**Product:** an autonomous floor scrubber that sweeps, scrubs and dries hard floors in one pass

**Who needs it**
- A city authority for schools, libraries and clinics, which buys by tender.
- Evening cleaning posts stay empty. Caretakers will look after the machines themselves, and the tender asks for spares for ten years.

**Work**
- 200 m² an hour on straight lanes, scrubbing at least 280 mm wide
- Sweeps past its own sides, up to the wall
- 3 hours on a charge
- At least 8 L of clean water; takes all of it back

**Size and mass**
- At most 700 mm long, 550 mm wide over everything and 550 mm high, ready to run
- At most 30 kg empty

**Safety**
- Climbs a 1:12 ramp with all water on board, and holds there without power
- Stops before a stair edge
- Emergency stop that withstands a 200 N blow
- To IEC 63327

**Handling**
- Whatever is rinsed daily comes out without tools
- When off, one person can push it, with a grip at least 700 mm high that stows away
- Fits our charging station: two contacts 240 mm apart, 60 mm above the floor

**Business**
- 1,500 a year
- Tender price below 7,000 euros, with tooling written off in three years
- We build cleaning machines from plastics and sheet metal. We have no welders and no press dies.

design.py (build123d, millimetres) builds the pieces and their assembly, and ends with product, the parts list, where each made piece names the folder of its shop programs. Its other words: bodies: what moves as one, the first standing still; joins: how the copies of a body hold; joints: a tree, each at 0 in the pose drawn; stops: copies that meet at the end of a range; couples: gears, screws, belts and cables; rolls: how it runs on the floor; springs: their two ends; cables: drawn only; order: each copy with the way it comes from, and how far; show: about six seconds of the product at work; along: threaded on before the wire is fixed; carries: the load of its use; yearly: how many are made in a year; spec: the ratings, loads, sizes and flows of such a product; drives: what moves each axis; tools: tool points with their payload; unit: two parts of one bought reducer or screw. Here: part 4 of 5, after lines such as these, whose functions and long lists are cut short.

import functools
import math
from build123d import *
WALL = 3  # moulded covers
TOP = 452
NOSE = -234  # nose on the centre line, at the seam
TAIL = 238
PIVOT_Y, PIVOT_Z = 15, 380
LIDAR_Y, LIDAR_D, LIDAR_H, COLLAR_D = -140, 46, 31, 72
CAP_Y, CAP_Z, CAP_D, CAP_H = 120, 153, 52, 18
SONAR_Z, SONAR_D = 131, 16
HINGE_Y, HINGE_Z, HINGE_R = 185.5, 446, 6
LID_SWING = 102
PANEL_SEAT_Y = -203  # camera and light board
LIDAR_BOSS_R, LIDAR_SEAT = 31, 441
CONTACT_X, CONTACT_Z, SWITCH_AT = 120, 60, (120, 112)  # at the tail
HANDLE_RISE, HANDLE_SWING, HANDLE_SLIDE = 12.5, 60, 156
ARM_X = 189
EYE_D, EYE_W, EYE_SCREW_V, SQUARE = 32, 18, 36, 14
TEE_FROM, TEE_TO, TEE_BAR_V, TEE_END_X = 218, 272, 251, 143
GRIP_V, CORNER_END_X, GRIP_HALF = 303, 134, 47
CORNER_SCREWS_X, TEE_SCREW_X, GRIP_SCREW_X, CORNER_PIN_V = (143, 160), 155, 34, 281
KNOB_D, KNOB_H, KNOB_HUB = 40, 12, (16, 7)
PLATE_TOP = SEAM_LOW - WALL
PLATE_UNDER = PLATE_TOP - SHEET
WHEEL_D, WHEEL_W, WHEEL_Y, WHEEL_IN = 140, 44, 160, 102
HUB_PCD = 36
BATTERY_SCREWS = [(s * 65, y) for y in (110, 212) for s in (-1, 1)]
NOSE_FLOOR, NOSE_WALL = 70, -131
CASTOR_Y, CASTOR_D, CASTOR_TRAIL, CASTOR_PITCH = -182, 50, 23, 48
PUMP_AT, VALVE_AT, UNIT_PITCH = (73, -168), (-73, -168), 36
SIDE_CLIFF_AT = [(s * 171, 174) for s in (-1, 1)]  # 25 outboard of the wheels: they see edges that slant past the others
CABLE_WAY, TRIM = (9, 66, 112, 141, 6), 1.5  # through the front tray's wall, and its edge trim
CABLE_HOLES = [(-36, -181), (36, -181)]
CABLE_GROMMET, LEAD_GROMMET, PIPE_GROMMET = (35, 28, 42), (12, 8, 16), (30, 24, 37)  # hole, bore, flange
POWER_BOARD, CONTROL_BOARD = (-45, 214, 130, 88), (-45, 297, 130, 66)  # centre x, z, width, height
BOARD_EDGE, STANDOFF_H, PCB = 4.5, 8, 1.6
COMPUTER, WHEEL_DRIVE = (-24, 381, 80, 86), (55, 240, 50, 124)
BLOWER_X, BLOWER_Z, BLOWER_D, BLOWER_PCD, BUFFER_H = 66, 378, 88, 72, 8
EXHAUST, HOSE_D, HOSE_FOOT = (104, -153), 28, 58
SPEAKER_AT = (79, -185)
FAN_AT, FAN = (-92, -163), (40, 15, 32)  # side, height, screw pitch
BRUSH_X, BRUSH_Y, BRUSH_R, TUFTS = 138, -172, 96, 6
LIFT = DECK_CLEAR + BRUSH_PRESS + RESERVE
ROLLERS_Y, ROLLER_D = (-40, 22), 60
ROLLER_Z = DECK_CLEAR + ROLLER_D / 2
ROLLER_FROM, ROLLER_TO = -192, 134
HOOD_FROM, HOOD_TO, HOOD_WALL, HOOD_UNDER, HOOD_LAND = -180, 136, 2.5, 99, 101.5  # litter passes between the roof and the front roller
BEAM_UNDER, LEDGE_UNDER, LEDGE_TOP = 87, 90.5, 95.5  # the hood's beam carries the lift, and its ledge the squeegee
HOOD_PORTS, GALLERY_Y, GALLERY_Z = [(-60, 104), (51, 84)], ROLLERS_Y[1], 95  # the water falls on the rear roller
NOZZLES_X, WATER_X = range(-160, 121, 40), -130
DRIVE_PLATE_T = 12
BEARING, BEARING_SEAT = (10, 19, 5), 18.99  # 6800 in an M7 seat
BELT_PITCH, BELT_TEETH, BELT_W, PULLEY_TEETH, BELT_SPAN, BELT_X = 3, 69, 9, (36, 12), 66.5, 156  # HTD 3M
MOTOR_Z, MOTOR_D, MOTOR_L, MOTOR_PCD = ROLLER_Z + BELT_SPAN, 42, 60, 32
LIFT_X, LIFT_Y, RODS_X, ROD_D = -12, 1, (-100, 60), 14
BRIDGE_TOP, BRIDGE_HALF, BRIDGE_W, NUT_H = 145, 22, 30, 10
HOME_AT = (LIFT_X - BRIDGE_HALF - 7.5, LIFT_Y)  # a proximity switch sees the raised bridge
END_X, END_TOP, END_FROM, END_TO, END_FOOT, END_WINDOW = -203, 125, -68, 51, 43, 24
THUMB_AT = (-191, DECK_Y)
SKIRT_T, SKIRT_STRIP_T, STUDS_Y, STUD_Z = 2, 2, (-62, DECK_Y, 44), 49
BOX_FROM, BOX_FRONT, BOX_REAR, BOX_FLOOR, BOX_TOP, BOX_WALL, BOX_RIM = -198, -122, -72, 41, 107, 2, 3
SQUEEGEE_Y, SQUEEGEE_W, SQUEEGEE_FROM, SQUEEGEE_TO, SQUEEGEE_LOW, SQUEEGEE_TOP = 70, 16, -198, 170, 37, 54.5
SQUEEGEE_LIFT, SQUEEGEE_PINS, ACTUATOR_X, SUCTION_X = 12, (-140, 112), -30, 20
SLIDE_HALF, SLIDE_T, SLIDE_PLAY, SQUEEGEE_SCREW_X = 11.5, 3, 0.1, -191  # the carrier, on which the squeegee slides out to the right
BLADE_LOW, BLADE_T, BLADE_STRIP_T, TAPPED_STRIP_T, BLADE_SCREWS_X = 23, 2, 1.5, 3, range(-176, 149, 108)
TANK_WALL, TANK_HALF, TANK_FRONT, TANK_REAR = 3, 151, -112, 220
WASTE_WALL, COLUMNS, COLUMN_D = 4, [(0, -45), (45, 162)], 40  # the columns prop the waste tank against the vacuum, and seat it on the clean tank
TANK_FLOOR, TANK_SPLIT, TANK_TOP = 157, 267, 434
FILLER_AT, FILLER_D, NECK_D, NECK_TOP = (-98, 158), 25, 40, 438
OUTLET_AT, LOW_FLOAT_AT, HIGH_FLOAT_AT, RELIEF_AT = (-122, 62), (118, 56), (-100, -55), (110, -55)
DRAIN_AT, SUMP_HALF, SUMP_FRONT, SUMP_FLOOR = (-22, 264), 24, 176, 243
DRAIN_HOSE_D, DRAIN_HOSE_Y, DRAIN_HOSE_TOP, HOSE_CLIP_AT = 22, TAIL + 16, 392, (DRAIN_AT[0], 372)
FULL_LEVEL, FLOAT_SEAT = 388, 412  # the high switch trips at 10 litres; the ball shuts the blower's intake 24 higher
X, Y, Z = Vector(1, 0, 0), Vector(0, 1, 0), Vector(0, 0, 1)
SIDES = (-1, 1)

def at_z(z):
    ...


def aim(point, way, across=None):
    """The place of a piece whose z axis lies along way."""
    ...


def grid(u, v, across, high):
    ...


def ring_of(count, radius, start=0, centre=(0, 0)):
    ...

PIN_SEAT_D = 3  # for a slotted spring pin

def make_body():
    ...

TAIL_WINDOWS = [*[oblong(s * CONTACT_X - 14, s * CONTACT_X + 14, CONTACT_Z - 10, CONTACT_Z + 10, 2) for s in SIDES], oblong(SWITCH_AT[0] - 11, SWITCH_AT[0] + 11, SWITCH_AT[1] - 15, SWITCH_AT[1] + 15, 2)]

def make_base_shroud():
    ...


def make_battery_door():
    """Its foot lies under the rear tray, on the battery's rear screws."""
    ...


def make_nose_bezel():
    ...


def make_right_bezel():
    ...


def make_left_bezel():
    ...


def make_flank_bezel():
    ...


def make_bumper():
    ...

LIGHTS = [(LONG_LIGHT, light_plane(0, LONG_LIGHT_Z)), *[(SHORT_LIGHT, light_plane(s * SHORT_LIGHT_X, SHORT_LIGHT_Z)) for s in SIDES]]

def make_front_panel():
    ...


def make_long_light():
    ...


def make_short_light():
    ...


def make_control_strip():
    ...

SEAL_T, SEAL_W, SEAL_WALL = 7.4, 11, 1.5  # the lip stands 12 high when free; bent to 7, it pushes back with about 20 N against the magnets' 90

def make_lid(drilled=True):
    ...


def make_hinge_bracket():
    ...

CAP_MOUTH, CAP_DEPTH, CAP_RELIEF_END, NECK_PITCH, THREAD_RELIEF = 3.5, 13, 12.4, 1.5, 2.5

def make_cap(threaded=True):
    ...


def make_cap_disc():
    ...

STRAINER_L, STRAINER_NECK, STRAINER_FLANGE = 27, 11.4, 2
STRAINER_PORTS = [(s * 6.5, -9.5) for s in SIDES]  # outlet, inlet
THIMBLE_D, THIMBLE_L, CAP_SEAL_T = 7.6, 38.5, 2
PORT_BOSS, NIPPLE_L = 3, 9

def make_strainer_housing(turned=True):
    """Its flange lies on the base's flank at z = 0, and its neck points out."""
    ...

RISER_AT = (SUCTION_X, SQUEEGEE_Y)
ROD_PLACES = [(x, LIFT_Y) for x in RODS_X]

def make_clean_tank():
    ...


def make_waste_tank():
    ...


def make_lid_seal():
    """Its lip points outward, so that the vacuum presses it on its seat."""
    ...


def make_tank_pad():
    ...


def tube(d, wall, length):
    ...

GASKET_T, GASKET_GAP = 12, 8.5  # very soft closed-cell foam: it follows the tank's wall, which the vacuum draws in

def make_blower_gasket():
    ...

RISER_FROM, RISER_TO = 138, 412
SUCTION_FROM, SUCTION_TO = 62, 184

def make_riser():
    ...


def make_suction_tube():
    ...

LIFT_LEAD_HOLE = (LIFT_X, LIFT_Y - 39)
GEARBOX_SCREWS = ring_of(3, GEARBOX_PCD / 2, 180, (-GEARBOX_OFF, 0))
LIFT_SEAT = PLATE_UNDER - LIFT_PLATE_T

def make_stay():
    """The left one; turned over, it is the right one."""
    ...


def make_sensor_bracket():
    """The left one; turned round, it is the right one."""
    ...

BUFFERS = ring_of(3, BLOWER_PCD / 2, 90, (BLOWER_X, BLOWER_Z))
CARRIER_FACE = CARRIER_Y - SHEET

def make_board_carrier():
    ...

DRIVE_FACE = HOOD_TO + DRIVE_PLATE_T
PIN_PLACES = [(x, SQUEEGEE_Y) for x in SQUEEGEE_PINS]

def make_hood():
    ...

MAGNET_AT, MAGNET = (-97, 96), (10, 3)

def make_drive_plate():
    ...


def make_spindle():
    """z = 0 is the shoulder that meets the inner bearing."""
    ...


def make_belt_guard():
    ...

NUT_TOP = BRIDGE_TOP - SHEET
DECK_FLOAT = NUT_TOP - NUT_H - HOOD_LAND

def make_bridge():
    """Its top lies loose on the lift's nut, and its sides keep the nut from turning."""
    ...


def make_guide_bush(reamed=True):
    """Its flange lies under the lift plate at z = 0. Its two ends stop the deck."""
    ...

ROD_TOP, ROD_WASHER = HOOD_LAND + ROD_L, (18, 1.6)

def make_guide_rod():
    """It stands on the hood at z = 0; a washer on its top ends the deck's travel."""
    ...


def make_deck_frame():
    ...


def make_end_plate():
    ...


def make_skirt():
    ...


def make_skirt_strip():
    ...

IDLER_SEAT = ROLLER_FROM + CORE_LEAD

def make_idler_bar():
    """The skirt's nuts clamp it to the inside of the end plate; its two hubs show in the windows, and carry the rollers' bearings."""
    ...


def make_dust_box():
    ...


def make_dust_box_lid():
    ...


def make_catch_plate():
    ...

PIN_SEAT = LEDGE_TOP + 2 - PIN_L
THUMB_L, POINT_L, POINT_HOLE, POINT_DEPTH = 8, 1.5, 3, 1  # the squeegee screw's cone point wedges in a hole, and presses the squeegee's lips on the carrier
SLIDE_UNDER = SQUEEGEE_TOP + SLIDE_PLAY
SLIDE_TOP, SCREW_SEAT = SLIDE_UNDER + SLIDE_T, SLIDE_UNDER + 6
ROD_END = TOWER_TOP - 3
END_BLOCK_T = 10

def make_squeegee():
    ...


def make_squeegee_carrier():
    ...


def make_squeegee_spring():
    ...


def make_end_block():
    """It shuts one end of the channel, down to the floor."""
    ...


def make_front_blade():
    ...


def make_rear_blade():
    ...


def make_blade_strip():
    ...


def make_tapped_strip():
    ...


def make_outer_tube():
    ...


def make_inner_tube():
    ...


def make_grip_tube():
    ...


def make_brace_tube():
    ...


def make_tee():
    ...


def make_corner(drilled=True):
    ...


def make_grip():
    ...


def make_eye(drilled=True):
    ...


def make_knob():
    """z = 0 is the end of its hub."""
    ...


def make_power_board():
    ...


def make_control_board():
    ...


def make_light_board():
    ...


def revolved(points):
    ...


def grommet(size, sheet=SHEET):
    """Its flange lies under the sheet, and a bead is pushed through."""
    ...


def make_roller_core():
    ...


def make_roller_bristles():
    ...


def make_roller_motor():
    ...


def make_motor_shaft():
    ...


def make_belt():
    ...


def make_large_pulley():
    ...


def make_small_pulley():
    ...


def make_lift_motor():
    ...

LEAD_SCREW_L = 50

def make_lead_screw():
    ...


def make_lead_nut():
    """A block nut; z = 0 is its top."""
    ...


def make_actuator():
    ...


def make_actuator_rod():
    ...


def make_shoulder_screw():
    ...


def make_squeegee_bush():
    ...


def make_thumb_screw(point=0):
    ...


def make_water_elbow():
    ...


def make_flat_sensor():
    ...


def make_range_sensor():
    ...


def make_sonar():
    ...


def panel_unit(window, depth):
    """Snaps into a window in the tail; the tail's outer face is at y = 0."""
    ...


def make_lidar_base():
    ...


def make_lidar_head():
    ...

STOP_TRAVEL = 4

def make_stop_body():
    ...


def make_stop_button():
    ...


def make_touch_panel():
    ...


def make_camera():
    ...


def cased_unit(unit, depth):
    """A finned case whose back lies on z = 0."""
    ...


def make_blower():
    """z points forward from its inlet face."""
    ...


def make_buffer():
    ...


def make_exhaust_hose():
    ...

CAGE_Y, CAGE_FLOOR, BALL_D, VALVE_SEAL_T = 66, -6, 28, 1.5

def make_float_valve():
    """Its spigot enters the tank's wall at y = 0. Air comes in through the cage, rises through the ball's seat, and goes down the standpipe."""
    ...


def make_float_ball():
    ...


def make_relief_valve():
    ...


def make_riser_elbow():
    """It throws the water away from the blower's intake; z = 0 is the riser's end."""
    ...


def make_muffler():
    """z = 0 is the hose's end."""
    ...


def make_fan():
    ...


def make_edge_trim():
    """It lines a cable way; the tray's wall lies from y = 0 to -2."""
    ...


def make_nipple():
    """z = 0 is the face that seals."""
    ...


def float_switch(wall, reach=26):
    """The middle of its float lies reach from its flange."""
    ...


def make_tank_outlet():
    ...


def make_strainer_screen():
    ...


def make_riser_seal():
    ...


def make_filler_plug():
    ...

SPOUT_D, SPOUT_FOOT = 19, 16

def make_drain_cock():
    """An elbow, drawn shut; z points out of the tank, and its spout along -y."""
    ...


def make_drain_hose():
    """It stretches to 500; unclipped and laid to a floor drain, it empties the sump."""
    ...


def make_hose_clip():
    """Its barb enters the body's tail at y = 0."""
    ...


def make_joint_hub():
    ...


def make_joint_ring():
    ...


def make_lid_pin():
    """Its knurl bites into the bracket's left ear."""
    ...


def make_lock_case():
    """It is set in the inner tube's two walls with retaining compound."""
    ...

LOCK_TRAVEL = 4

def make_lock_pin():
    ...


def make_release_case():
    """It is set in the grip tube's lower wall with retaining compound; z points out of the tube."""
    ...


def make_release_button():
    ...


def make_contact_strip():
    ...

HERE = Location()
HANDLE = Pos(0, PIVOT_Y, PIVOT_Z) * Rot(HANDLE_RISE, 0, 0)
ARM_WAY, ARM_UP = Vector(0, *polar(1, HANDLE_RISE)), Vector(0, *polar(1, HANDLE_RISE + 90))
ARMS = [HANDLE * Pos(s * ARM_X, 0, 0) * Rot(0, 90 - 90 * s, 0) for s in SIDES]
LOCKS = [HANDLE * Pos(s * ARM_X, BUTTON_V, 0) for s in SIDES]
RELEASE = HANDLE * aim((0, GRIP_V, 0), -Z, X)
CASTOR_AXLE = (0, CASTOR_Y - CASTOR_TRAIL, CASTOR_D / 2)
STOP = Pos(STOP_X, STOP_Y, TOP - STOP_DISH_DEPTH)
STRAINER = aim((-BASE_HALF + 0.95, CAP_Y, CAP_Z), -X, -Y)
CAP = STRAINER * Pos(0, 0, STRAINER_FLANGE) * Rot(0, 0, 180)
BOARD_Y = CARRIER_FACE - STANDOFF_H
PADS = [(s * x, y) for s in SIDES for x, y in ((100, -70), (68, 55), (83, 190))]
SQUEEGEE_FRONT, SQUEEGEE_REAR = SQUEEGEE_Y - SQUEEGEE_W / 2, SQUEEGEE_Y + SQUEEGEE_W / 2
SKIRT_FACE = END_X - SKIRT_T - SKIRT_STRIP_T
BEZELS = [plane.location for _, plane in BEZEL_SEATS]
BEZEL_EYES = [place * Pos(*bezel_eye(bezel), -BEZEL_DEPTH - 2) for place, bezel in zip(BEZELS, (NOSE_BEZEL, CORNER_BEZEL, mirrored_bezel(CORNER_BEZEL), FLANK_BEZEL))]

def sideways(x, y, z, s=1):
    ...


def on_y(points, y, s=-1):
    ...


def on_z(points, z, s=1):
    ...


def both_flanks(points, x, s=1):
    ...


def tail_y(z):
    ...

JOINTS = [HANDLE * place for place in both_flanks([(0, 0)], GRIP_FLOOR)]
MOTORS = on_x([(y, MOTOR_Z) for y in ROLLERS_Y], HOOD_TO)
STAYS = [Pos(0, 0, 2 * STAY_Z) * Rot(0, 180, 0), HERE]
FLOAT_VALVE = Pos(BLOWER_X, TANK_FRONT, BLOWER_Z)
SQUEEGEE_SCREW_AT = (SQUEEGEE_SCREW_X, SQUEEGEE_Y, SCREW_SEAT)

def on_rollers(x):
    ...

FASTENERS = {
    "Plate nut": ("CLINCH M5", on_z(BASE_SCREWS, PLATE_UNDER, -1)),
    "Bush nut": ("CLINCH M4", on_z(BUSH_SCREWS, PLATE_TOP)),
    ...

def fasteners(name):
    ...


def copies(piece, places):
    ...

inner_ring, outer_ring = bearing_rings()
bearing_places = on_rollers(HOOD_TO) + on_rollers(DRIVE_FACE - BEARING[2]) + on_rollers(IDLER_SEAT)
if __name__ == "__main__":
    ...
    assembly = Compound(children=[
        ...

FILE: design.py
        *copies(make_sensor_bracket(), [Pos(0, 2 * SIDE_CLIFF_AT[0][1], 0) * Rot(0, 0, 180), HERE]),  # Sensor bracket
        aim((*HOME_AT, LIFT_SEAT), -Z, Y) * make_flat_sensor(),  # Home switch-1
        *copies(make_edge_trim(), [Pos(s * (CABLE_WAY[0] + CABLE_WAY[1]) / 2, NOSE_WALL, 0) for s in SIDES]),  # Edge trim
        Pos(*FAN_AT, PLATE_TOP) * make_fan(),  # Fan-1
        *copies(grommet(CABLE_GROMMET), on_z(CABLE_HOLES, PLATE_UNDER)),  # Cable grommet
        Pos(*LIFT_LEAD_HOLE, PLATE_UNDER) * grommet(LEAD_GROMMET),  # Lead grommet-1
        Pos(*SPEAKER_AT, PLATE_TOP) * revolved([(12, 0), (16, 0), (16, 3), (9, 6), (9, 10), (0, 10), (0, 3)]),  # Speaker-1
        Pos(LIFT_X, LIFT_Y, PLATE_TOP) * make_lift_motor(),  # Lift motor-1
        Pos(LIFT_X, LIFT_Y, PLATE_TOP) * make_lead_screw(),  # Lead screw-1
        Pos(LIFT_X, LIFT_Y, NUT_TOP) * make_lead_nut(),  # Lead nut-1
        *copies(make_guide_rod(), on_z(ROD_PLACES, HOOD_LAND)),  # Guide rod
        *copies(tube(ROD_WASHER[0], 5.8, ROD_WASHER[1]), on_z(ROD_PLACES, ROD_TOP)),  # Rod washer
        *copies(tube(12, 3.85, 1), on_rollers(DRIVE_FACE + 14) + on_rollers(IDLER_SEAT + BEARING[2]) + on_z([(ACTUATOR_X, SQUEEGEE_Y)], ROD_END - 1)),  # End washer
        *copies(make_guide_bush(), on_z(ROD_PLACES, LIFT_SEAT)),  # Guide bush
        HERE * make_bridge(),  # Bridge-1
        HERE * make_hood(),  # Hood-1
        Pos(WATER_X, GALLERY_Y, HOOD_LAND) * make_water_elbow(),  # Water elbow-1
        HERE * make_drive_plate(),  # Drive plate-1
        HERE * make_deck_frame(),  # Deck frame-1
        *copies(inner_ring, bearing_places),  # Bearing inner ring
        *copies(outer_ring, bearing_places),  # Bearing outer ring
        *copies(tube(12.8, 1.35, DRIVE_PLATE_T - 2 * BEARING[2]), on_rollers(HOOD_TO + BEARING[2])),  # Bearing spacer
        *copies(make_spindle(), on_rollers(HOOD_TO)),  # Spindle
        *copies(make_large_pulley(), on_rollers(DRIVE_FACE + 2)),  # Roller pulley
        *copies(make_roller_motor(), MOTORS),  # Roller motor
        *copies(make_motor_shaft(), MOTORS),  # Roller motor shaft
        *copies(make_small_pulley(), [place * Pos(0, 0, DRIVE_PLATE_T + 2) for place in MOTORS]),  # Motor pulley
        *copies(make_belt(), on_rollers(BELT_X)),  # Belt
        HERE * make_belt_guard(),  # Belt guard-1
        *copies(make_roller_core(), on_rollers(ROLLER_FROM)),  # Roller core
        *copies(make_roller_bristles(), on_rollers(ROLLER_FROM)),  # Roller bristles
        HERE * make_end_plate(),  # End plate-1
        HERE * make_idler_bar(),  # Idler bar-1
        Pos(END_X - SKIRT_T, 0, 0) * make_skirt(),  # Skirt-1
        Pos(SKIRT_FACE, 0, 0) * make_skirt_strip(),  # Skirt strip-1
        Pos(*THUMB_AT, END_TOP) * make_thumb_screw(),  # Thumb screw-1
        Pos(SQUEEGEE_SCREW_X, SQUEEGEE_Y, SQUEEGEE_TOP - POINT_DEPTH + THUMB_L) * make_thumb_screw(POINT_L),  # Squeegee screw-1
        HERE * make_dust_box(),  # Dust box-1
        HERE * make_dust_box_lid(),  # Dust box lid-1
        sideways(HOOD_TO - 0.6, *MAGNET_AT) * make_catch_plate(),  # Catch plate-1
        HERE * make_squeegee(),  # Squeegee-1
        *copies(make_end_block(), [Pos(x, SQUEEGEE_Y, 0) for x in (SQUEEGEE_FROM, SQUEEGEE_TO - END_BLOCK_T)]),  # End block
        HERE * make_squeegee_carrier(),  # Squeegee carrier-1
        *copies(make_squeegee_spring(), on_z(PIN_PLACES, SLIDE_TOP)),  # Squeegee spring
        Pos(0, SQUEEGEE_FRONT, 0) * make_front_blade(),  # Front blade-1
        Pos(0, SQUEEGEE_REAR + BLADE_T, 0) * make_rear_blade(),  # Rear blade-1
        Pos(0, SQUEEGEE_FRONT - BLADE_T, 0) * make_tapped_strip(),  # Tapped strip-1
        Pos(0, SQUEEGEE_REAR + BLADE_T + BLADE_STRIP_T, 0) * make_blade_strip(),  # Blade strip-1
        *copies(make_squeegee_bush(), on_z(PIN_PLACES, LEDGE_TOP)),  # Squeegee bush
        *copies(make_shoulder_screw(), on_z(PIN_PLACES, PIN_SEAT)),  # Shoulder screw
        Pos(ACTUATOR_X, SQUEEGEE_Y, LEDGE_TOP) * make_actuator(),  # Squeegee actuator-1
        Pos(ACTUATOR_X, SQUEEGEE_Y, ROD_END) * make_actuator_rod(),  # Squeegee actuator rod-1
        Pos(*RISER_AT, SUCTION_FROM) * make_suction_tube(),  # Suction tube-1
        Pos(*RISER_AT, RISER_FROM) * make_riser(),  # Riser-1
        Pos(*RISER_AT, RISER_TO) * make_riser_elbow(),  # Riser elbow-1
        Pos(*RISER_AT, RISER_FROM) * make_riser_seal(),  # Riser seal-1
        Pos(*RISER_AT, PLATE_UNDER) * grommet(PIPE_GROMMET),  # Riser grommet-1
        Pos(*RISER_AT, TANK_SPLIT) * grommet(PIPE_GROMMET, WASTE_WALL),  # Tank grommet-1
        *copies(make_tank_pad(), on_z(PADS, PLATE_TOP)),  # Tank pad
        HERE * make_clean_tank(),  # Clean tank-1
        HERE * make_waste_tank(),  # Waste tank-1
        Pos(0, 0, TOP - WALL - SEAL_T) * make_lid_seal(),  # Lid seal-1
        Pos(*OUTLET_AT, TANK_FLOOR) * make_tank_outlet(),  # Tank outlet-1
        Pos(*LOW_FLOAT_AT, TANK_FLOOR) * float_switch(TANK_WALL),  # Low float switch-1
        on_z([HIGH_FLOAT_AT], TANK_TOP, -1)[0] * float_switch(WASTE_WALL, TANK_TOP - FULL_LEVEL),  # High float switch-1
        on_z([RELIEF_AT], TANK_TOP, -1)[0] * make_relief_valve(),  # Relief valve-1
        FLOAT_VALVE * make_float_valve(),  # Float valve-1
        FLOAT_VALVE * Pos(0, CAGE_Y, CAGE_FLOOR + BALL_D / 2) * make_float_ball(),  # Float ball-1
        FLOAT_VALVE * aim((0, WASTE_WALL, 0), Y) * tube(42, 4, VALVE_SEAL_T),  # Valve seal-1
        aim((DRAIN_AT[0], TANK_REAR, DRAIN_AT[1]), Y, X) * make_drain_cock(),  # Drain cock-1
        Pos(DRAIN_AT[0], DRAIN_HOSE_Y, DRAIN_AT[1] + SPOUT_FOOT) * make_drain_hose(),  # Drain hose-1
        Pos(HOSE_CLIP_AT[0], TAIL, HOSE_CLIP_AT[1]) * make_hose_clip(),  # Hose clip-1
        STRAINER * make_strainer_housing(),  # Strainer housing-1
        *copies(make_nipple(), [STRAINER * place for place in on_z(STRAINER_PORTS, -STRAINER_L - PORT_BOSS, -1)]),  # Nipple
        STRAINER * Pos(*STRAINER_PORTS[0], 2.5 - STRAINER_L) * make_strainer_screen(),  # Strainer screen-1
        Pos(*FILLER_AT, NECK_TOP) * make_filler_plug(),  # Filler plug-1
        CAP * make_cap(),  # Cap-1
        CAP * Pos(0, 0, CAP_DEPTH - CAP_SEAL_T) * tube(37, 2.5, CAP_SEAL_T),  # Cap seal-1
        CAP * Pos(0, 0, CAP_H - 2.5) * make_cap_disc(),  # Cap disc-1
        HERE * make_board_carrier(),  # Board carrier-1
        *copies(make_stay(), STAYS),  # Stay
        on_y([POWER_BOARD[:2]], BOARD_Y)[0] * make_power_board(),  # Power board-1
        on_y([CONTROL_BOARD[:2]], BOARD_Y)[0] * make_control_board(),  # Control board-1
        on_y([COMPUTER[:2]], CARRIER_FACE)[0] * cased_unit(COMPUTER, 26),  # Computer-1
        on_y([WHEEL_DRIVE[:2]], CARRIER_FACE)[0] * cased_unit(WHEEL_DRIVE, 30),  # Wheel drive-1
        on_y([(BLOWER_X, BLOWER_Z)], CARRIER_FACE - BUFFER_H)[0] * make_blower(),  # Blower-1
        *copies(make_buffer(), on_y(BUFFERS, CARRIER_FACE)),  # Blower buffer
        on_y([(BLOWER_X, BLOWER_Z)], TANK_FRONT + GASKET_T - GASKET_GAP)[0] * make_blower_gasket(),  # Blower gasket-1
        Pos(*EXHAUST, HOSE_FOOT) * make_exhaust_hose(),  # Exhaust hose-1
        Pos(*EXHAUST, HOSE_FOOT) * make_muffler(),  # Muffler-1
        HERE * make_base_shroud(),  # Base shroud-1
        HERE * make_battery_door(),  # Battery door-1
        HERE * make_bumper(),  # Bumper-1
        HERE * make_contact_strip(),  # Contact strip-1
        BEZELS[0] * make_nose_bezel(),  # Nose bezel-1
        BEZELS[1] * make_right_bezel(),  # Right bezel-1
        BEZELS[2] * make_left_bezel(),  # Left bezel-1
        BEZELS[3] * make_flank_bezel(),  # Flank bezel-1
        *copies(make_range_sensor(), BEZEL_EYES),  # Range sensor
        on_y([(0, SONAR_Z)], NOSE - 0.9)[0] * make_sonar(),  # Sonar-1
        *copies(panel_unit(TAIL_WINDOWS[0], 10), [Pos(s * CONTACT_X, tail_y(CONTACT_Z - 12), CONTACT_Z) for s in SIDES]),  # Charging contact
        Pos(SWITCH_AT[0], tail_y(SWITCH_AT[1] - 17), SWITCH_AT[1]) * panel_unit(TAIL_WINDOWS[2], 20),  # Main switch-1
        HERE * make_body(),  # Body-1
        HERE * make_hinge_bracket(),  # Hinge bracket-1
        HERE * make_lid(),  # Lid-1
        sideways(0, HINGE_Y, HINGE_Z) * make_lid_pin(),  # Lid pin-1
        HERE * make_front_panel(),  # Front panel-1
        LIGHTS[0][1].location * make_long_light(),  # Long light-1
        *copies(make_short_light(), [plane.location for _, plane in LIGHTS[1:]]),  # Short light
        on_y([(0, 0)], PANEL_SEAT_Y + PCB)[0] * make_light_board(),  # Light board-1
        HERE * make_camera(),  # Camera-1
        HERE * make_control_strip(),  # Control strip-1
        HERE * make_touch_panel(),  # Touch panel-1
        Pos(0, LIDAR_Y, LIDAR_SEAT) * make_lidar_base(),  # Lidar base-1
        Pos(0, LIDAR_Y, LIDAR_SEAT) * make_lidar_head(),  # Lidar head-1
        STOP * make_stop_body(),  # Stop switch-1
        STOP * make_stop_button(),  # Stop button-1
        STOP * Pos(0, 0, -WALL - 5) * tube(29, 3.5, 5),  # Stop switch nut-1
        *copies(make_joint_hub(), JOINTS),  # Handle joint hub
        *copies(make_joint_ring(), JOINTS),  # Handle joint ring
        *copies(make_eye(), ARMS),  # Eye
        *copies(make_knob(), both_flanks([(PIVOT_Y, PIVOT_Z)], ARM_X + EYE_W / 2 - KNOB_HUB[1])),  # Knob
        *copies(make_outer_tube(), ARMS),  # Outer tube
        *copies(make_tee(), ARMS),  # Tee
        HANDLE * Pos(0, TEE_BAR_V, 0) * make_brace_tube(),  # Brace tube-1
        *copies(make_inner_tube(), ARMS),  # Inner tube
        *copies(make_lock_case(), LOCKS),  # Slide lock
        *copies(make_lock_pin(), LOCKS),  # Slide lock pin
        RELEASE * make_release_case(),  # Release case-1
        RELEASE * make_release_button(),  # Release button-1
        *copies(make_corner(), ARMS),  # Corner
        *copies(tube(PIN_SEAT_D + 0.06, 0.6, 32), [HANDLE * Pos(s * ARM_X, CORNER_PIN_V, -16) for s in SIDES]),  # Corner pin
        HANDLE * Pos(0, GRIP_V, 0) * make_grip_tube(),  # Grip tube-1
        HANDLE * Pos(0, GRIP_V, 0) * make_grip(),  # Grip-1
        *fasteners("Plate nut"),  # Plate nut
        *fasteners("Bush nut"),  # Bush nut
        *fasteners("Post nut"),  # Post nut
        *fasteners("Sensor bracket nut"),  # Sensor bracket nut
        *fasteners("Rear tray nut"),  # Rear tray nut
        *fasteners("Front tray nut"),  # Front tray nut
        *fasteners("Carrier nut"),  # Carrier nut
        *fasteners("Bracket nut"),  # Bracket nut
        *fasteners("Bridge nut"),  # Bridge nut
        *fasteners("Standoff"),  # Standoff
        *fasteners("Hub screw"),  # Hub screw
        *fasteners("Battery screw"),  # Battery screw
        *fasteners("Rear tray screw"),  # Rear tray screw
        *fasteners("Front tray screw"),  # Front tray screw
        *fasteners("Pillar screw"),  # Pillar screw
        *fasteners("Castor screw"),  # Castor screw
        *fasteners("Pump screw"),  # Pump screw
        *fasteners("Cliff sensor screw"),  # Cliff sensor screw
        *fasteners("Fan screw"),  # Fan screw
        *fasteners("Home switch screw"),  # Home switch screw
        *fasteners("Gear motor screw"),  # Gear motor screw
        *fasteners("Brush screw"),  # Brush screw
        *fasteners("Post screw"),  # Post screw
        *fasteners("Sensor bracket screw"),  # Sensor bracket screw
        *fasteners("Lift motor screw"),  # Lift motor screw
        *fasteners("Bush screw"),  # Bush screw
        *fasteners("Rod screw"),  # Rod screw
        *fasteners("Rod end screw"),  # Rod end screw
        *fasteners("Bridge screw"),  # Bridge screw
        *fasteners("Drive plate screw"),  # Drive plate screw
        *fasteners("Left gallery screw"),  # Left gallery screw
        *fasteners("Frame screw"),  # Frame screw
        *fasteners("Right gallery screw"),  # Right gallery screw
        *fasteners("Roller motor screw"),  # Roller motor screw
        *fasteners("Spindle screw"),  # Spindle screw
        *fasteners("Guard screw"),  # Guard screw
        *fasteners("Skirt stud"),  # Skirt stud
        *fasteners("Skirt nut"),  # Skirt nut
        *fasteners("Idler insert"),  # Idler insert
        *fasteners("Idler screw"),  # Idler screw
        *fasteners("Actuator screw"),  # Actuator screw
        *fasteners("Actuator rod screw"),  # Actuator rod screw
        *fasteners("Squeegee insert"),  # Squeegee insert
        *fasteners("Thumb screw insert"),  # Thumb screw insert
        *fasteners("Blade screw"),  # Blade screw
        *fasteners("Catch magnet"),  # Catch magnet
        *fasteners("Lid magnet"),  # Lid magnet
        *fasteners("Ledge magnet"),  # Ledge magnet
        *fasteners("Bumper screw"),  # Bumper screw
        *fasteners("Bumper nut"),  # Bumper nut
        *fasteners("Base screw"),  # Base screw
        *fasteners("Body screw"),  # Body screw
        *fasteners("Carrier screw"),  # Carrier screw
        *fasteners("Stay screw"),  # Stay screw
        *fasteners("Board screw"),  # Board screw
        *fasteners("Case screw"),  # Case screw
        *fasteners("Bracket screw"),  # Bracket screw
        *fasteners("Joint screw"),  # Joint screw
        *fasteners("Strip screw"),  # Strip screw
        *fasteners("Lug screw"),  # Lug screw
        *fasteners("Lidar screw"),  # Lidar screw
        *fasteners("Camera screw"),  # Camera screw
        *fasteners("Light board screw"),  # Light board screw
        *fasteners("Eye screw"),  # Eye screw
        *fasteners("Stop screw"),  # Stop screw
        *fasteners("Corner screw"),  # Corner screw
        *fasteners("Grip screw"),  # Grip screw
        *fasteners("Tee screw"),  # Tee screw
    ])


# ---------------------------------------------------------------- Product
def made(name, material, finish, **more):
    return {name: {"folder": name.lower().replace(" ", "_"), "material": material, "finish": finish, **more}}


def bought(name, unit, material, finish, grams, *threads, **more):
    return {name: {"bought": unit, "material": material, "finish": finish, "grams": grams, **({"threads": [t for group in threads for t in group]} if threads else {}), **more}}


COARSE = {3: 0.5, 4: 0.7, 5: 0.8, 6: 1, 8: 1.25}


def threads(d, points, start, end, plane=at_z, male=False, pitch=None):
    return [{"male": male, "d": d, "pitch": pitch or COARSE[d], "from": list(plane(start).from_local_coords(p)), "to": list(plane(end).from_local_coords(p))} for p in points]


MIDDLE = [(0, 0)]
BLACK, SATIN, BLUE, STEEL, BRIGHT = "#1c1c1e plastic", "#2b2b2d plastic", "#12a8e8 plastic", "stainless steel 304", "#d9dbdd paint"
ALU, NYLON, COATED, GLOSS = "aluminium 6063-T6", "PA6-GF30", "black paint", "#0c0c0d plastic"
HUB_MOTOR = "brushless hub motor 140 mm, 24 V 100 W, 4 N m, spring-applied brake 6 N m with hand release, Hall sensors and 1024-line encoder, flange mount"
CASTOR_UNIT = "swivel castor, top plate 60 x 60, 50 x 20 polyurethane, 40 kg"
GEAR_MOTOR = "gear motor 37 mm, 24 V 6 W, 100 rpm, 0.35 N m, tapped D shaft"
LIFT_UNIT = "lead screw stepper motor 17 x 34, Tr8 x 2, 50 long, 1.3 A, with block nut"
ROLLER_MOTOR = "brushless motor 42 x 60 with built-in driver, 24 V 50 W, 3000 rpm, 0.16 N m"
ROLLER_BRUSH = "cylindrical nylon brush 60 x 326"
ACTUATOR = "captive linear stepper actuator size 8, 40 N, stroke 12, 0.5 A, self-locking, with home sensor"
LIDAR = "360 degree laser scanner on a brushless motor, 5 V 1.5 W, 10 Hz"
STOP_UNIT = "emergency stop button 22 mm, low 30 mm head, twist release, 2 NC"
HANDLE_JOINT = "serrated locking joint 36 mm, 50 N m, four M4 on a 23 circle, released by its M8 stud"
SLIDE_LOCK = "cable-drawn spring plunger 8 x 26, pin 6, travel 4, stainless"
RELEASE_UNIT = "spring-return push button 12 mm for two release cables, travel 4"
FLOAT_UNIT = "ball float shut-off valve with standpipe and foam demister, 34 mm spigot"
LOCKING_SCREWS = {"Spindle screw": (4, 8), "Idler screw": (4, 8), "Actuator rod screw": (4, 8), "Rod end screw": (6, 12), "Brush screw": (3, 8)}  # on what turns or slides

PIECES = {
    **made("Body", "HDPE", "#b9bdc0 plastic"), **made("Base shroud", "ABS", BLACK), **made("Front panel", "ABS", BLACK), **made("Control strip", "ABS", BLACK), **made("Lid", "ABS", SATIN),
    **made("Nose bezel", "ABS", SATIN), **made("Right bezel", "ABS", SATIN), **made("Left bezel", "ABS", SATIN), **made("Flank bezel", "ABS", SATIN),
    **made("Long light", "PC", "white plastic"), **made("Short light", "PC", "white plastic"), **made("Bumper", "rubber EPDM", "black rubber"),
    **made("Cap", "ABS", BLUE, threads=threads(NECK_D, MIDDLE, CAP_MOUTH, CAP_DEPTH - THREAD_RELIEF, pitch=NECK_PITCH)), **made("Cap disc", "ABS", BLACK),
    **made("Strainer housing", "ABS", BLACK, threads=threads(NECK_D, MIDDLE, STRAINER_FLANGE + THREAD_RELIEF, STRAINER_FLANGE + STRAINER_NECK, male=True, pitch=NECK_PITCH)
           + threads(5, STRAINER_PORTS, -STRAINER_L - PORT_BOSS, 3.5 - STRAINER_L - PORT_BOSS)),
    **made("Clean tank", "HDPE", "#e8e8e0 plastic"), **made("Waste tank", "HDPE", "#70757a plastic"),
    **bought("Lid seal", "self-adhesive EPDM lip seal, foot 11, joined to a ring", "rubber EPDM", "black rubber", 18), **made("Tank pad", "rubber EPDM", "black rubber"), **made("Blower gasket", "foam", "black rubber"),
    **made("Riser", "PVC", "grey plastic"), **made("Suction tube", "PVC", "grey plastic"),
    **made("Chassis plate", "mild steel S235", COATED), **made("Handle post", "mild steel S235", COATED),
    **made("Rear tray", "steel DC01", COATED), **made("Front tray", "steel DC01", COATED),
    **made("Board carrier", "aluminium 5052-H32", "aluminium"), **made("Stay", "aluminium 5052-H32", "aluminium"), **made("Sensor bracket", "aluminium 5052-H32", "aluminium"), **made("Hinge bracket", "aluminium 5052-H32", "aluminium"), **made("Battery door", "aluminium 5052-H32", COATED),
    **made("Bridge", "steel DC01", COATED), **made("Lift plate", "mild steel S235", COATED), **made("Guide bush", "acetal (POM)", "white plastic"),
    **made("Brush hub", "PA6", BLACK), **made("Hood", ALU, COATED), **made("Drive plate", "aluminium 6061-T6", "aluminium"), **made("Deck frame", "mild steel S235", COATED),
    **made("Spindle", "stainless steel 303", STEEL), **made("Guide rod", "stainless steel 303", STEEL), **made("Belt guard", "ABS", BLACK),
    **made("End plate", "aluminium 5052-H32", BRIGHT), **made("Skirt strip", "aluminium 5052-H32", BRIGHT), **made("Skirt", "rubber EPDM", "#12a8e8 rubber"), **made("Idler bar", "acetal (POM)", BLACK),
    **made("Dust box", "PC", "clear"), **made("Dust box lid", "ABS", BLACK), **made("Catch plate", "stainless steel 430", STEEL),
    **made("Squeegee carrier", NYLON, BLACK), **made("Squeegee spring", STEEL, STEEL), **made("End block", "foam", "black rubber"),
    **made("Squeegee", ALU, COATED), **made("Front blade", "rubber NR", "black rubber"), **made("Rear blade", "rubber NR", "black rubber"), **made("Blade strip", STEEL, STEEL), **made("Tapped strip", STEEL, STEEL),
    **made("Outer tube", ALU, COATED), **made("Inner tube", ALU, COATED), **made("Grip tube", ALU, COATED), **made("Brace tube", ALU, COATED),
    **made("Eye", "aluminium A380", COATED), **made("Tee", NYLON, BLACK), **made("Corner", NYLON, BLACK), **made("Grip", "TPE", BLACK), **made("Knob", "aluminium 6061-T6", "aluminium"),
    **made("Power board", "FR4", "green"), **made("Control board", "FR4", "green"), **made("Light board", "FR4", "white"),
    **bought("Hub motor stator", HUB_MOTOR, "steel", "zinc steel", 1080, threads(5, ring_of(4, HUB_PCD / 2, 45), 0, 8)), **bought("Hub motor rotor", HUB_MOTOR, "aluminium", "aluminium", 700),
    **bought("Hub motor tyre", HUB_MOTOR, "rubber", "#cfd0cc rubber", 150),
    **bought("Battery", "LiFePO4 battery pack 25.6 V 20 Ah with fuse, BMS protection, thermistor and CAN fuel gauge", "ABS", "#2f5d9a plastic", 4300, threads(5, BATTERY_SCREWS, 0, 10)),
    **bought("Castor plate", CASTOR_UNIT, "steel", "zinc steel", 86), **bought("Castor fork", CASTOR_UNIT, "steel", "zinc steel", 93), **bought("Castor wheel", CASTOR_UNIT, "polyurethane", "grey plastic", 33),
    **bought("Pillar", "hexagon standoff M5 x 79, tapped both ends", "steel", "zinc steel", 30, threads(5, MIDDLE, 0, 12), threads(5, MIDDLE, 79, 67)),
    **bought("Gear motor", GEAR_MOTOR, "steel", "zinc steel", 185, threads(3, GEARBOX_SCREWS, 0, 5)), **bought("Gear motor shaft", GEAR_MOTOR, "steel", "steel", 7, threads(3, MIDDLE, -21, -13)),
    **bought("Tuft", "nylon bristle tuft 4 x 86", "nylon bristles", "#14b9ee plastic", 1),
    **bought("Pump", "diaphragm water pump 24 V 6 W, 150 mL/min", "PP", BLACK, 130, threads(4, [(0, s * UNIT_PITCH / 2) for s in SIDES], 0, 7)),
    **bought("Water valve", "solenoid water valve 24 V 3 W, normally closed", "PP", "white plastic", 70, threads(4, [(0, s * UNIT_PITCH / 2) for s in SIDES], 0, 7)),
    **bought("Cliff sensor", "infrared cliff sensor 5 V 0.1 W, analogue output to 3 V", "ABS", BLACK, 5, threads(3, ring_of(2, 9), 0, 6)),
    **bought("Home switch", "flat inductive proximity switch 5 V 0.05 W, sealed, open collector", "PBT-GF30", BLACK, 6, threads(3, ring_of(2, 9), 0, 6)),
    **bought("Fan", "fan 40 x 15, 12 V 2 W, 20 m3/h, with M3 inserts", "PBT-GF30", BLACK, 22, threads(3, grid(0, 0, FAN[2], FAN[2]), 0, 6)),
    **bought("Edge trim", "rubber edge grommet strip for a 2 mm panel", "rubber EPDM", "black rubber", 3, flexible=True),
    **bought("Range sensor", "time-of-flight range sensor 5 V 0.1 W", "ABS", GLOSS, 1), **bought("Sonar", "ultrasonic sensor 14 mm, 5 V 0.1 W, press-in", "ABS", SATIN, 5),
    **bought("Cable grommet", "rubber grommet for a 35 mm hole, 35 x 28, 2 mm panel", "rubber EPDM", "black rubber", 5, flexible=True),
    **bought("Lead grommet", "rubber grommet for a 12 mm hole, 12 x 8, 2 mm panel", "rubber EPDM", "black rubber", 1, flexible=True), **bought("Speaker", "loudspeaker 32 mm, 8 ohm 2 W", "steel", COATED, 12),
    **bought("Lift motor", LIFT_UNIT, "steel", COATED, 214, threads(3, grid(0, 0, 31, 31), 0, 4.5)),
    **bought("Lead screw", LIFT_UNIT, STEEL, STEEL, 20, threads(8, MIDDLE, -3, -LEAD_SCREW_L, male=True, pitch=2)),
    **bought("Lead nut", LIFT_UNIT, "acetal (POM)", BLACK, 13, threads(8, MIDDLE, 0, -NUT_H, pitch=2)),

    **bought("End washer", "large washer ISO 7093 M4, 12 x 1, stainless", STEEL, STEEL, 1), **bought("Rod washer", "large washer ISO 7093 M6, 18 x 1.6, stainless", STEEL, STEEL, 3),
    **bought("Water elbow", "push-in elbow M5 for 6 mm tube", "brass", "nickel", 8, threads(5, MIDDLE, 0, -4, male=True)),
    **bought("Nipple", "barbed nipple M5 with seal, for 4 mm bore", "brass", "nickel", 2, threads(5, MIDDLE, 0, -3, male=True)),
    "Bearing inner ring": {"bought": "BEARING 6800"}, "Bearing outer ring": {"bought": "BEARING 6800"},  # the stainless kind with rubber seals
    **bought("Bearing spacer", "shim ring 10 x 13 x 2", STEEL, STEEL, 1),
    **bought("Roller motor", ROLLER_MOTOR, "steel", COATED, 435, threads(3, ring_of(3, MOTOR_PCD / 2, -90), 0, -6)), **bought("Roller motor shaft", ROLLER_MOTOR, "steel", "steel", 5),
    **bought("Roller pulley", "timing pulley HTD 3M, 36 teeth, 9 mm belt, no flanges, D bore 10", "aluminium", "aluminium", 25), **bought("Motor pulley", "timing pulley HTD 3M, 12 teeth, 9 mm belt, press-on D bore 5", "aluminium", "aluminium", 3),
    **bought("Belt", "timing belt HTD 3M, 9 wide, endless, 207 long, 69 teeth", "rubber", "black rubber", 5, flexible=True),
    **bought("Roller core", ROLLER_BRUSH, "PP", BLACK, 150), **bought("Roller bristles", ROLLER_BRUSH, "nylon bristles", "#3a4a55 plastic", 90),
    **bought("Thumb screw", "knurled thumb screw M4 x 8, flat, head 16 x 3.5", STEEL, STEEL, 6, threads(4, MIDDLE, 0, -THUMB_L, male=True)),
    **bought("Squeegee screw", "knurled thumb screw M4 x 8 with a 90 degree cone point, head 16 x 3.5", STEEL, STEEL, 6, threads(4, MIDDLE, 0, POINT_L - THUMB_L, male=True)),
    **bought("Squeegee bush", "flanged sintered bush 7 x 10 x 10, flange 14 x 2", "sintered bronze", "bronze", 4), **bought("Shoulder screw", "shoulder screw ISO 7379 6 x 30, M5", STEEL, STEEL, 10, threads(5, MIDDLE, 0, -9.5, male=True)),
    **bought("Squeegee actuator", ACTUATOR, "steel", COATED, 70), **bought("Squeegee actuator rod", ACTUATOR, STEEL, STEEL, 7, threads(4, MIDDLE, 0, 9)),
    **bought("Riser seal", "wiper seal cap 21 x 25", "rubber EPDM", "black rubber", 3), **bought("Riser grommet", "rubber grommet for a 30 mm hole, 30 x 24, 2 mm panel", "rubber EPDM", "black rubber", 4, flexible=True),
    **bought("Tank grommet", "push-in tank seal for a 25 mm pipe in a 30 mm hole, 4 mm wall", "rubber EPDM", "black rubber", 5), **bought("Tank outlet", "push-in tank fitting 12 with seal, barb for 4 mm bore", "PP", "white plastic", 2),
    **bought("Low float switch", "push-in reed float switch 20 with seal, for a 3 mm wall, 5 V", "PP", "white plastic", 12),
    **bought("High float switch", "push-in reed float switch 20 with seal, for a 4 mm wall, 5 V", "PP", "white plastic", 12),
    **bought("Float valve", FLOAT_UNIT, "PP", BLACK, 40), **bought("Float ball", FLOAT_UNIT, "PP", "white plastic", 4, rattles=True), **bought("Valve seal", "flat sealing ring 34 x 42 x 1.5", "rubber EPDM", "black rubber", 1),
    **bought("Relief valve", "push-in vacuum relief valve 20 with seal, opens at 6 kPa", "PP", BLACK, 5), **bought("Riser elbow", "solvent-weld elbow 25", "PVC", "grey plastic", 18),
    **bought("Drain hose", "stretch drain hose 19 bore, 110 to 500 long, with stopper", "TPU", BLACK, 30), **bought("Hose clip", "push-in pipe clip 22 for an 8 mm hole", "PA6", BLACK, 3),
    **bought("Muffler", "push-on foam-filled exhaust silencer for a 28 hose", "PP", BLACK, 12),
    **bought("Drain cock", "push-in elbow drain cock 20 with seal, spout 19", "PP", BLACK, 20), **bought("Strainer screen", "mesh thimble strainer 6 x 38, 80 mesh", STEEL, STEEL, 1),
    **bought("Cap seal", "flat sealing ring 32 x 37 x 2", "rubber EPDM", "black rubber", 1), **bought("Filler plug", "vented rubber plug 25 with grip", "rubber EPDM", "#12a8e8 rubber", 5),
    **bought("Computer", "fanless navigation computer with Wi-Fi and inertial unit, 12 V 10 W", "aluminium", "aluminium", 220, threads(4, [(0, s * (COMPUTER[3] / 2 - 6)) for s in SIDES], 0, 8)),
    **bought("Wheel drive", "two-axis hub motor servo drive with CAN, enable input and two brake outputs, 24 V, 2 x 8 A", "aluminium", COATED, 240, threads(4, [(0, s * (WHEEL_DRIVE[3] / 2 - 6)) for s in SIDES], 0, 8)),
    **bought("Blower", "brushless bypass suction blower with built-in driver, 24 V 120 W, 12 kPa", "PA6-GF30", BLACK, 560, threads(4, ring_of(3, BLOWER_PCD / 2, 90), 0, 8)),
    **bought("Blower buffer", "rubber buffer 10 x 8, M4 stud and M4 socket", "rubber NR", "black rubber", 3, threads(4, MIDDLE, 0, 5), threads(4, MIDDLE, BUFFER_H, BUFFER_H + 6, male=True)),
    **bought("Exhaust hose", "corrugated hose 22.6 bore, its cuff stretched over a 24 spigot", "TPU", BLACK, 45), **bought("Contact strip", "safety contact strip 5 x 10, normally open, 8k2 end resistor, 5 V", "rubber EPDM", "black rubber", 25),
    **bought("Charging contact", "snap-in charging contact pad 30 V 15 A", "copper", "copper", 14), **bought("Main switch", "snap-in rocker switch 30 x 22, 30 V 30 A", "PA6", BLACK, 12),
    **bought("Lid pin", "knurled hinge pin 4 x 100, stainless", STEEL, STEEL, 10), **bought("Corner pin", "slotted spring pin ISO 8752 3 x 32, heavy duty", "spring steel", "blackened steel", 1),
    **bought("Camera", "stereo depth camera on a 32 degree frame, USB 5 V 2 W", "aluminium", GLOSS, 55),
    **bought("Touch panel", "three-key capacitive touch panel, 5 V 0.5 W", "glass", "#3c4046 plastic", 30),
    **bought("Lidar base", LIDAR, "PC", GLOSS, 45), **bought("Lidar head", LIDAR, "PC", GLOSS, 25),
    **bought("Stop switch", STOP_UNIT, "PA6", BLACK, 22, threads(22, MIDDLE, -1, -14, male=True, pitch=1.5)), **bought("Stop button", STOP_UNIT, "PA6", "#e3202a plastic", 6),
    **bought("Stop switch nut", "panel nut M22 x 1.5", "PA6", BLACK, 2, threads(22, MIDDLE, 0, 5, pitch=1.5)),
    **bought("Handle joint hub", HANDLE_JOINT, "zinc", "grey paint", 60), **bought("Handle joint ring", HANDLE_JOINT, "steel", "chrome", 55, threads(8, MIDDLE, 28.4, 39.4, male=True)),
    **bought("Slide lock", SLIDE_LOCK, STEEL, STEEL, 5), **bought("Slide lock pin", SLIDE_LOCK, STEEL, "chrome", 3),
    **bought("Release case", RELEASE_UNIT, "zinc", "grey paint", 5), **bought("Release button", RELEASE_UNIT, "acetal (POM)", BLACK, 2),
    # The screws are stainless, and the metric ones go in with thread locker
    **{name: {"bought": kind, **({"finish": "blackened steel"} if kind.startswith("TAPPING") or name == "Bumper screw" else {})} for name, (kind, _) in FASTENERS.items() if name not in LOCKING_SCREWS},
    **{name: bought(name, f"button head screw ISO 7380 M{d} x {length} with nylon locking patch, stainless", STEEL, STEEL, {3: 0.5, 4: 1, 6: 3.5}[d], threads(d, MIDDLE, 0, -length, male=True))[name]
       for name, (d, length) in LOCKING_SCREWS.items()},
}


def named(*names):
    """Copies by name: "Eye" is Eye-1, ("Eye", 2) is Eye-2, ("Eye", 1, 2) both; a fastener's name means all of them."""
    out = []
    for name in names:
        name, *numbers = (name,) if isinstance(name, str) else name
        out += [name] if name.startswith("@") else [f"{name}-{k}" for k in numbers or range(1, len(FASTENERS[name][1]) + 1 if name in FASTENERS else 2)]
    return out


def pairs(name):
    return name, 1, 2


def join(how, base, *names):
    return [[copy, named(base)[0], how] for copy in named(*names)]


def put(way, travel, *names, **more):
    return [{"put": named(*names), **({"from": list(way), "travel": travel} if way is not None else {}), **more}]


def first(*names, **more):
    return put(None, 0, *names, **more)


def fit(name, *numbers, way=1):
    """Steps that put fasteners in, each along its own axis."""
    steps = {}
    for k, place in enumerate(FASTENERS[name][1], 1):
        if k in numbers or not numbers:
            steps.setdefault(tuple(round(v * way, 6) + 0 for v in Plane(place).z_dir), []).append((name, k))
    return [step for direction, names in steps.items() for step in put(direction, 34, *names)]


def group(name, *steps):
    return [{"group": name, "steps": [step for some in steps for step in some]}]


def each_side(make):
    """Steps for the right side (copy 1), then the left (copy 2)."""
    return [step for k, s in enumerate(SIDES, 1) for some in make(k, s) for step in some]


BODIES = {
    "chassis": named("Chassis plate"),
    **{f"{side} wheel": named(("Hub motor rotor", k), ("Hub motor tyre", k)) for k, side in ((1, "right"), (2, "left"))},
    "castor fork": named("Castor fork"), "castor wheel": named("Castor wheel"),
    **{f"{side} brush": named(("Gear motor shaft", k), ("Brush hub", k), ("Brush screw", k), ("Tuft", *range(TUFTS * (k - 1) + 1, TUFTS * k + 1))) for k, side in ((1, "right"), (2, "left"))},
    "lead screw": named("Lead screw"), "lift nut": named("Lead nut"),
    "deck": named("Hood", "Bridge", pairs("Guide rod"), pairs("Rod washer"), "Water elbow", "Drive plate", "Deck frame", ("Bearing outer ring", 1, 2, 3, 4), ("Bearing inner ring", 5, 6), pairs("Roller motor"), pairs("Belt"), "Belt guard",
                  "End plate", "Idler bar", "Idler insert", "Idler screw", ("End washer", 3, 4), "Bridge nut", "Skirt", "Skirt strip", "Thumb screw", pairs("Squeegee bush"), "Squeegee actuator", "Rod screw", "Rod end screw", "Bridge screw", "Drive plate screw", "Left gallery screw",
                  "Frame screw", "Right gallery screw", "Roller motor screw", "Guard screw", "Skirt stud", "Skirt nut", "Actuator screw", "Catch magnet"),
    **{f"{which} roller": named(("Spindle", k), ("Bearing inner ring", k, k + 2), ("Bearing outer ring", k + 4), ("Bearing spacer", k), ("Roller pulley", k), ("End washer", k), ("Spindle screw", k), ("Roller core", k), ("Roller bristles", k))
       for k, which in ((1, "front"), (2, "rear"))},
    **{f"{which} rotor": named(("Roller motor shaft", k), ("Motor pulley", k)) for k, which in ((1, "front"), (2, "rear"))},
    "actuator rod": named("Squeegee actuator rod", "Actuator rod screw", ("End washer", 5)),
    "squeegee carrier": named("Squeegee carrier", pairs("Shoulder screw"), "Squeegee insert", "Thumb screw insert", "Suction tube", pairs("Squeegee spring")),
    "squeegee screw": named("Squeegee screw"), "squeegee": named("Squeegee", "Front blade", "Rear blade", "Tapped strip", "Blade strip", "Blade screw", pairs("End block")),
    "dust box": named("Dust box", "Dust box lid", "Catch plate"),
    "lidar head": named("Lidar head"), "stop button": named("Stop button"), "lid": named("Lid", "Lid seal", "Lid magnet"),
    "handle": named(*map(pairs, ("Handle joint ring", "Eye", "Knob", "Outer tube", "Tee")), "Brace tube", "Eye screw", "Stop screw", "Tee screw"),
    "grip": named(*map(pairs, ("Inner tube", "Slide lock", "Corner")), "Grip tube", "Grip", "Release case", pairs("Corner pin"), "Corner screw", "Grip screw"),
    "right lock pin": named(("Slide lock pin", 1)), "left lock pin": named(("Slide lock pin", 2)), "release button": named("Release button"),
}

JOINS = [
    *join("press", "Chassis plate", "Plate nut", "Bush nut", "Post nut", "Sensor bracket nut", pairs("Cable grommet"), "Lead grommet", "Riser grommet"), *join("press", "Rear tray", "Rear tray nut"), *join("press", "Front tray", "Front tray nut", pairs("Edge trim")),
    *join("press", "Board carrier", "Carrier nut", "Standoff"), *join("press", "Hinge bracket", "Bracket nut"), *join("press", "Skirt strip", "Skirt stud"), *join("press", "Bridge", "Bridge nut"),
    *join("press", "Squeegee carrier", "Squeegee insert", "Thumb screw insert"), *join("press", "Idler bar", "Idler insert"),  # knurled, and melted in
    *join("glue", "Chassis plate", "Speaker", ("Tank pad", *range(1, len(PADS) + 1))),
    *[j for k in (1, 2) for j in join("glue", ("Brush hub", k), ("Tuft", *range(TUFTS * (k - 1) + 1, TUFTS * k + 1))) + join("press", ("Roller motor shaft", k), ("Motor pulley", k))
      + join("glue", ("Inner tube", k), ("Slide lock", k)) + join("press", ("Corner", k), ("Corner pin", k))],
    *join("press", "Drive plate", ("Bearing outer ring", 1, 2, 3, 4)), *join("glue", "Drive plate", "Catch magnet"), *join("press", "Hood", pairs("Squeegee bush")),
    *join("glue", "Squeegee carrier", "Suction tube"), *join("glue", "Squeegee", pairs("End block")), *join("glue", "Dust box", "Catch plate"), *join("rests", "Dust box", "Dust box lid"),
    *join("press", "Riser", "Riser seal", "Riser grommet", "Tank grommet"), *join("glue", "Riser", "Riser elbow"), *join("glue", "Grip tube", "Release case"),
    *join("press", "Drain cock", "Drain hose"), *join("snap", "Body", "Hose clip"), *join("press", "Exhaust hose", "Muffler"),
    *[j for k in range(1, len(PADS) + 1) for j in join("rests", ("Tank pad", k), "Clean tank")], *join("rests", "Clean tank", "Waste tank"),
    *join("snap", "Clean tank", "Tank outlet", "Low float switch"), *join("snap", "Waste tank", "High float switch", "Relief valve", "Float valve", "Drain cock"),
    *join("snap", "Base shroud", "Sonar", pairs("Charging contact"), "Main switch"),
    *join("press", "Clean tank", "Filler plug"), *join("press", "Waste tank", "Tank grommet"), *join("glue", "Lid", "Lid seal", "Lid magnet"),
    *join("glue", "Blower", "Blower gasket"), *join("press", "Blower", "Exhaust hose"), *join("glue", "Cap", "Cap disc"),
    *join("glue", "Base shroud", "Strainer housing", "Nose bezel", "Right bezel", "Left bezel", "Flank bezel", "Bumper"), *join("glue", "Bumper", "Contact strip"),
    *[j for k, bezel in enumerate(("Nose bezel", "Right bezel", "Left bezel", "Flank bezel"), 1) for j in join("glue", bezel, ("Range sensor", k))],
    *join("glue", "Front panel", "Long light", pairs("Short light")), *join("glue", "Control strip", "Touch panel", "Ledge magnet"), *join("press", "Hinge bracket", "Lid pin"),
]


def hinge(name, on, at, axis, moves=None, **more):
    return {"name": name, "type": "hinge", "on": on, "moves": moves or name, "at": list(at), "axis": list(axis), **more}


def slide(name, on, moves, at, axis, span, **more):
    return {**hinge(name, on, at, axis, moves, **more), "type": "slide", "range": list(span)}


def drive(joint, fixed, moving, rated, peak, speed, **more):
    return {"joint": joint, "by": named(fixed, moving), "rated": rated, "peak": peak, "speed": speed, **more}


UNSCREW = 12 * 360  # the squeegee screw comes right out; two turns already free the squeegee
SIDE_NAMES = ((1, -1, "right"), (2, 1, "left"))
ROLLER_NAMES = ((1, ROLLERS_Y[0], "front"), (2, ROLLERS_Y[1], "rear"))
JOINT_LIST = [
    *[hinge(f"{side} wheel", "chassis", (s * (WHEEL_IN + WHEEL_W / 2), WHEEL_Y, WHEEL_D / 2), X) for _, s, side in SIDE_NAMES],
    hinge("castor swivel", "chassis", (0, CASTOR_Y, NOSE_FLOOR - 9), Z, "castor fork"), hinge("castor wheel", "castor fork", CASTOR_AXLE, X),
    *[hinge(f"{side} brush", "chassis", (s * BRUSH_X, BRUSH_Y, NOSE_FLOOR), Z) for _, s, side in SIDE_NAMES],
    slide("deck lift", "chassis", "lift nut", (LIFT_X, LIFT_Y, NUT_TOP), Z, (-LIFT, 0)), hinge("lead screw", "chassis", (LIFT_X, LIFT_Y, PLATE_TOP), Z),
    slide("deck float", "lift nut", "deck", (LIFT_X, LIFT_Y, NUT_TOP), Z, (0, DECK_FLOAT), after={"deck lift": -LIFT}, holds_by="load"),
    *[hinge(f"{which} roller", "deck", (HOOD_TO + DRIVE_PLATE_T / 2, y, ROLLER_Z), X) for _, y, which in ROLLER_NAMES],
    *[hinge(f"{which} rotor", "deck", (HOOD_TO - 4, y, MOTOR_Z), X) for _, y, which in ROLLER_NAMES],
    slide("squeegee lift", "deck", "actuator rod", (ACTUATOR_X, SQUEEGEE_Y, LEDGE_TOP), Z, (0, SQUEEGEE_LIFT)),
    slide("squeegee float", "actuator rod", "squeegee carrier", (ACTUATOR_X, SQUEEGEE_Y, ROD_END), Z, (0, SQUEEGEE_LIFT), holds_by="load"),
    {**hinge("squeegee screw", "squeegee carrier", SQUEEGEE_SCREW_AT, Z, range=[0, UNSCREW], comes_out=True), "type": "screw", "pitch": COARSE[4]},
    slide("squeegee slide", "squeegee carrier", "squeegee", (0, SQUEEGEE_Y, SLIDE_UNDER), -X, (0, SQUEEGEE_TO - SQUEEGEE_FROM + 10), after={"squeegee screw": UNSCREW}, comes_out=True, holds_by=named("Squeegee screw", "Squeegee")),
    slide("dust box", "deck", "dust box", (0, (BOX_FRONT + BOX_REAR) / 2, BOX_TOP), -X, (0, HOOD_TO - HOOD_FROM + 30), comes_out=True, holds_by=named("Catch magnet", "Catch plate")),
    hinge("lidar", "chassis", (0, LIDAR_Y, TOP + 5), Z, "lidar head"),
    slide("stop button", "chassis", "stop button", STOP.position, -Z, (0, STOP_TRAVEL), holds_by=named("Stop switch", "Stop button")),  # a twist lets it back
    hinge("lid", "chassis", (0, HINGE_Y, HINGE_Z), -X, range=[0, LID_SWING], holds_by="hand"),  # two pairs of magnets hold it shut; fully open, it leans past upright and stays
    hinge("handle pivot", "chassis", (0, PIVOT_Y, PIVOT_Z), X, "handle", range=[0, HANDLE_SWING], holds_by=named("Handle joint hub", "Handle joint ring")),
    slide("handle slide", "handle", "grip", (HANDLE * Pos(0, TEE_BAR_V, 0)).position, ARM_WAY, (0, HANDLE_SLIDE), after=dict.fromkeys(("release", "right lock", "left lock"), LOCK_TRAVEL), holds_by=named("Slide lock pin", "Outer tube")),
    *[slide(f"{side} lock", "grip", f"{side} lock pin", LOCKS[k - 1].position, -ARM_UP, (0, LOCK_TRAVEL), holds_by=named(("Slide lock", k), ("Slide lock pin", k))) for k, _, side in SIDE_NAMES],
    slide("release", "grip", "release button", RELEASE.position, ARM_UP, (0, LOCK_TRAVEL), holds_by=named("Release case", "Release button")),
]

ORDER = [
    *first("Chassis plate"), *fit("Plate nut"), *fit("Bush nut"), *fit("Post nut"), *fit("Sensor bracket nut"), *put(-Z, 20, pairs("Cable grommet"), "Lead grommet", "Riser grommet"), *put(Z, 20, "Speaker", "Fan"), *fit("Fan screw"),
    *put(Z, 80, "Lift motor", "Lead screw"), *put(-Z, 80, "Lift plate"), *fit("Lift motor screw"),
    *put(-Z, 20, pairs("Guide bush"), "Home switch"), *fit("Bush screw"), *fit("Home switch screw"),
    *group("rear axle", first("Rear tray"), fit("Rear tray nut"),
           each_side(lambda k, s: [put(X * s, 60, ("Hub motor stator", k), ("Hub motor rotor", k), ("Hub motor tyre", k))]), fit("Hub screw"), put(Y, 160, "Battery"), fit("Battery screw", 1, 2)),
    *put(-Z, 40, "@rear axle"), *fit("Rear tray screw"),
    *group("front tray", first("Front tray"), fit("Front tray nut"), put(Y, 20, pairs("Edge trim")), put(-Z, 30, "Castor plate", "Castor fork", "Castor wheel"), fit("Castor screw"),
           each_side(lambda k, s: [put(Z, 90, ("Gear motor", k), ("Gear motor shaft", k))]), fit("Gear motor screw"),
           put(-Y, 80, "Pump", "Water valve"), fit("Pump screw"), put(Z, 90, pairs("Cliff sensor")), fit("Cliff sensor screw", 1, 2, 3, 4), put(Z, 90, pairs("Pillar")), fit("Pillar screw")),
    *put(-Z, 40, "@front tray"), *fit("Front tray screw"),
    *put(Z, 30, "Riser"), *put(-Z, 20, "Riser seal"),
    *group("bridge", first("Bridge"), fit("Bridge nut"), put(-Z, 50, "Lead nut")), *put(-Z, 50, "@bridge"),
    *each_side(lambda k, s: [group(f"rod {k}", first(("Guide rod", k)), put(Z, 20, ("Rod washer", k)), fit("Rod end screw", k)), put(Z, 100, f"@rod {k}")]),
    *group("squeegee carrier", first("Squeegee carrier"), fit("Squeegee insert"), fit("Thumb screw insert"), put(Z, 20, "Suction tube", pairs("Squeegee spring"))),
    *group("deck", first("Hood"), put(Z, 30, "Water elbow"), put(Z, 20, pairs("Squeegee bush")),
           group("drive plate", first("Drive plate"), fit("Catch magnet"),
                 each_side(lambda k, s: [put(-X, 20, ("Bearing inner ring", k), ("Bearing outer ring", k)), put(X, 20, ("Bearing spacer", k)), put(X, 20, ("Bearing inner ring", k + 2), ("Bearing outer ring", k + 2)),
                                         put(-X, 40, ("Spindle", k)), put(-X, 40, ("Roller motor", k), ("Roller motor shaft", k))]), fit("Roller motor screw")),
           put(X, 80, "@drive plate"), fit("Drive plate screw"), fit("Left gallery screw"),
           put(X, 30, pairs("Roller pulley"), pairs("Motor pulley")), first(pairs("Belt"), in_place="wound"),  # hung on the small pulley, and slid over the large one
           put(X, 20, pairs("End washer")), fit("Spindle screw"), put(X, 30, "Belt guard"), fit("Guard screw"),
           put(-X, 20, "Deck frame"), fit("Frame screw"), fit("Right gallery screw"),
           put(Z, 50, "Squeegee actuator", "Squeegee actuator rod"), fit("Actuator screw"), put(-Z, 130, "@squeegee carrier"),
           put(Z, 50, pairs("Shoulder screw")), put(-Z, 30, ("End washer", 5)), fit("Actuator rod screw")),
    *put(-Z, 150, "@deck"), *fit("Rod screw"), *fit("Bridge screw"),
    *each_side(lambda k, s: [put(X * s, 20, ("Handle post", k))]), *fit("Post screw"),
    *each_side(lambda k, s: [group(f"side sensor {k}", first(("Sensor bracket", k)), put(Z, 20, ("Cliff sensor", k + 4)), fit("Cliff sensor screw", 2 * k + 7, 2 * k + 8)), put(X * s, 40, f"@side sensor {k}")]),
    *fit("Sensor bracket screw"),
    *group("base", first("Base shroud"), group("bumper", first("Bumper"), put(-Z, 20, "Contact strip")), put(-Y, 130, "@bumper"), fit("Bumper screw"), fit("Bumper nut"),
           put(Y, 30, pairs("Charging contact"))),
    *put(Z, 400, "@base"), *fit("Base screw"),
    *group("battery door", first("Battery door"), put(Z, 20, ("Cliff sensor", 3, 4)), fit("Cliff sensor screw", 5, 6, 7, 8)), *put(Y, 60, "@battery door"), *fit("Battery screw", 3, 4), *put(Y, 30, "Main switch"), *put(-Y, 20, "Sonar"),
    *[step for k, (bezel, place) in enumerate(zip(("Nose bezel", "Right bezel", "Left bezel", "Flank bezel"), BEZELS), 1)
      for step in group(bezel.lower(), first(bezel), put(-Plane(place).z_dir, 10, ("Range sensor", k))) + put(Plane(place).z_dir, 30, "@" + bezel.lower())],
    *group("strainer", first("Strainer housing"), put(X, 20, pairs("Nipple"))), *put(-X, 55, "@strainer"), *put(-X, 45, "Strainer screen"),
    *group("strainer cap", first("Cap"), put(-X, 10, "Cap disc"), put(X, 20, "Cap seal")), *put(-X, 20, "@strainer cap"),
    *put(Z, 300, ("Tank pad", *range(1, len(PADS) + 1))),
    *group("clean tank", first("Clean tank"), put(-Z, 50, "Tank outlet", "Low float switch")), *put(Z, 300, "@clean tank"),
    *group("float valve", first("Float valve", "Float ball"), put(-Y, 20, "Valve seal")),
    *group("waste tank", first("Waste tank"), first("@float valve", path=[[0, 130, 0], [0, 0, 100]]), put(-Z, 20, "Tank grommet"), put(Z, 70, "High float switch", "Relief valve")),
    *put(Z, 200, "@waste tank"), *put(Z, 30, "Filler plug", "Riser elbow"),
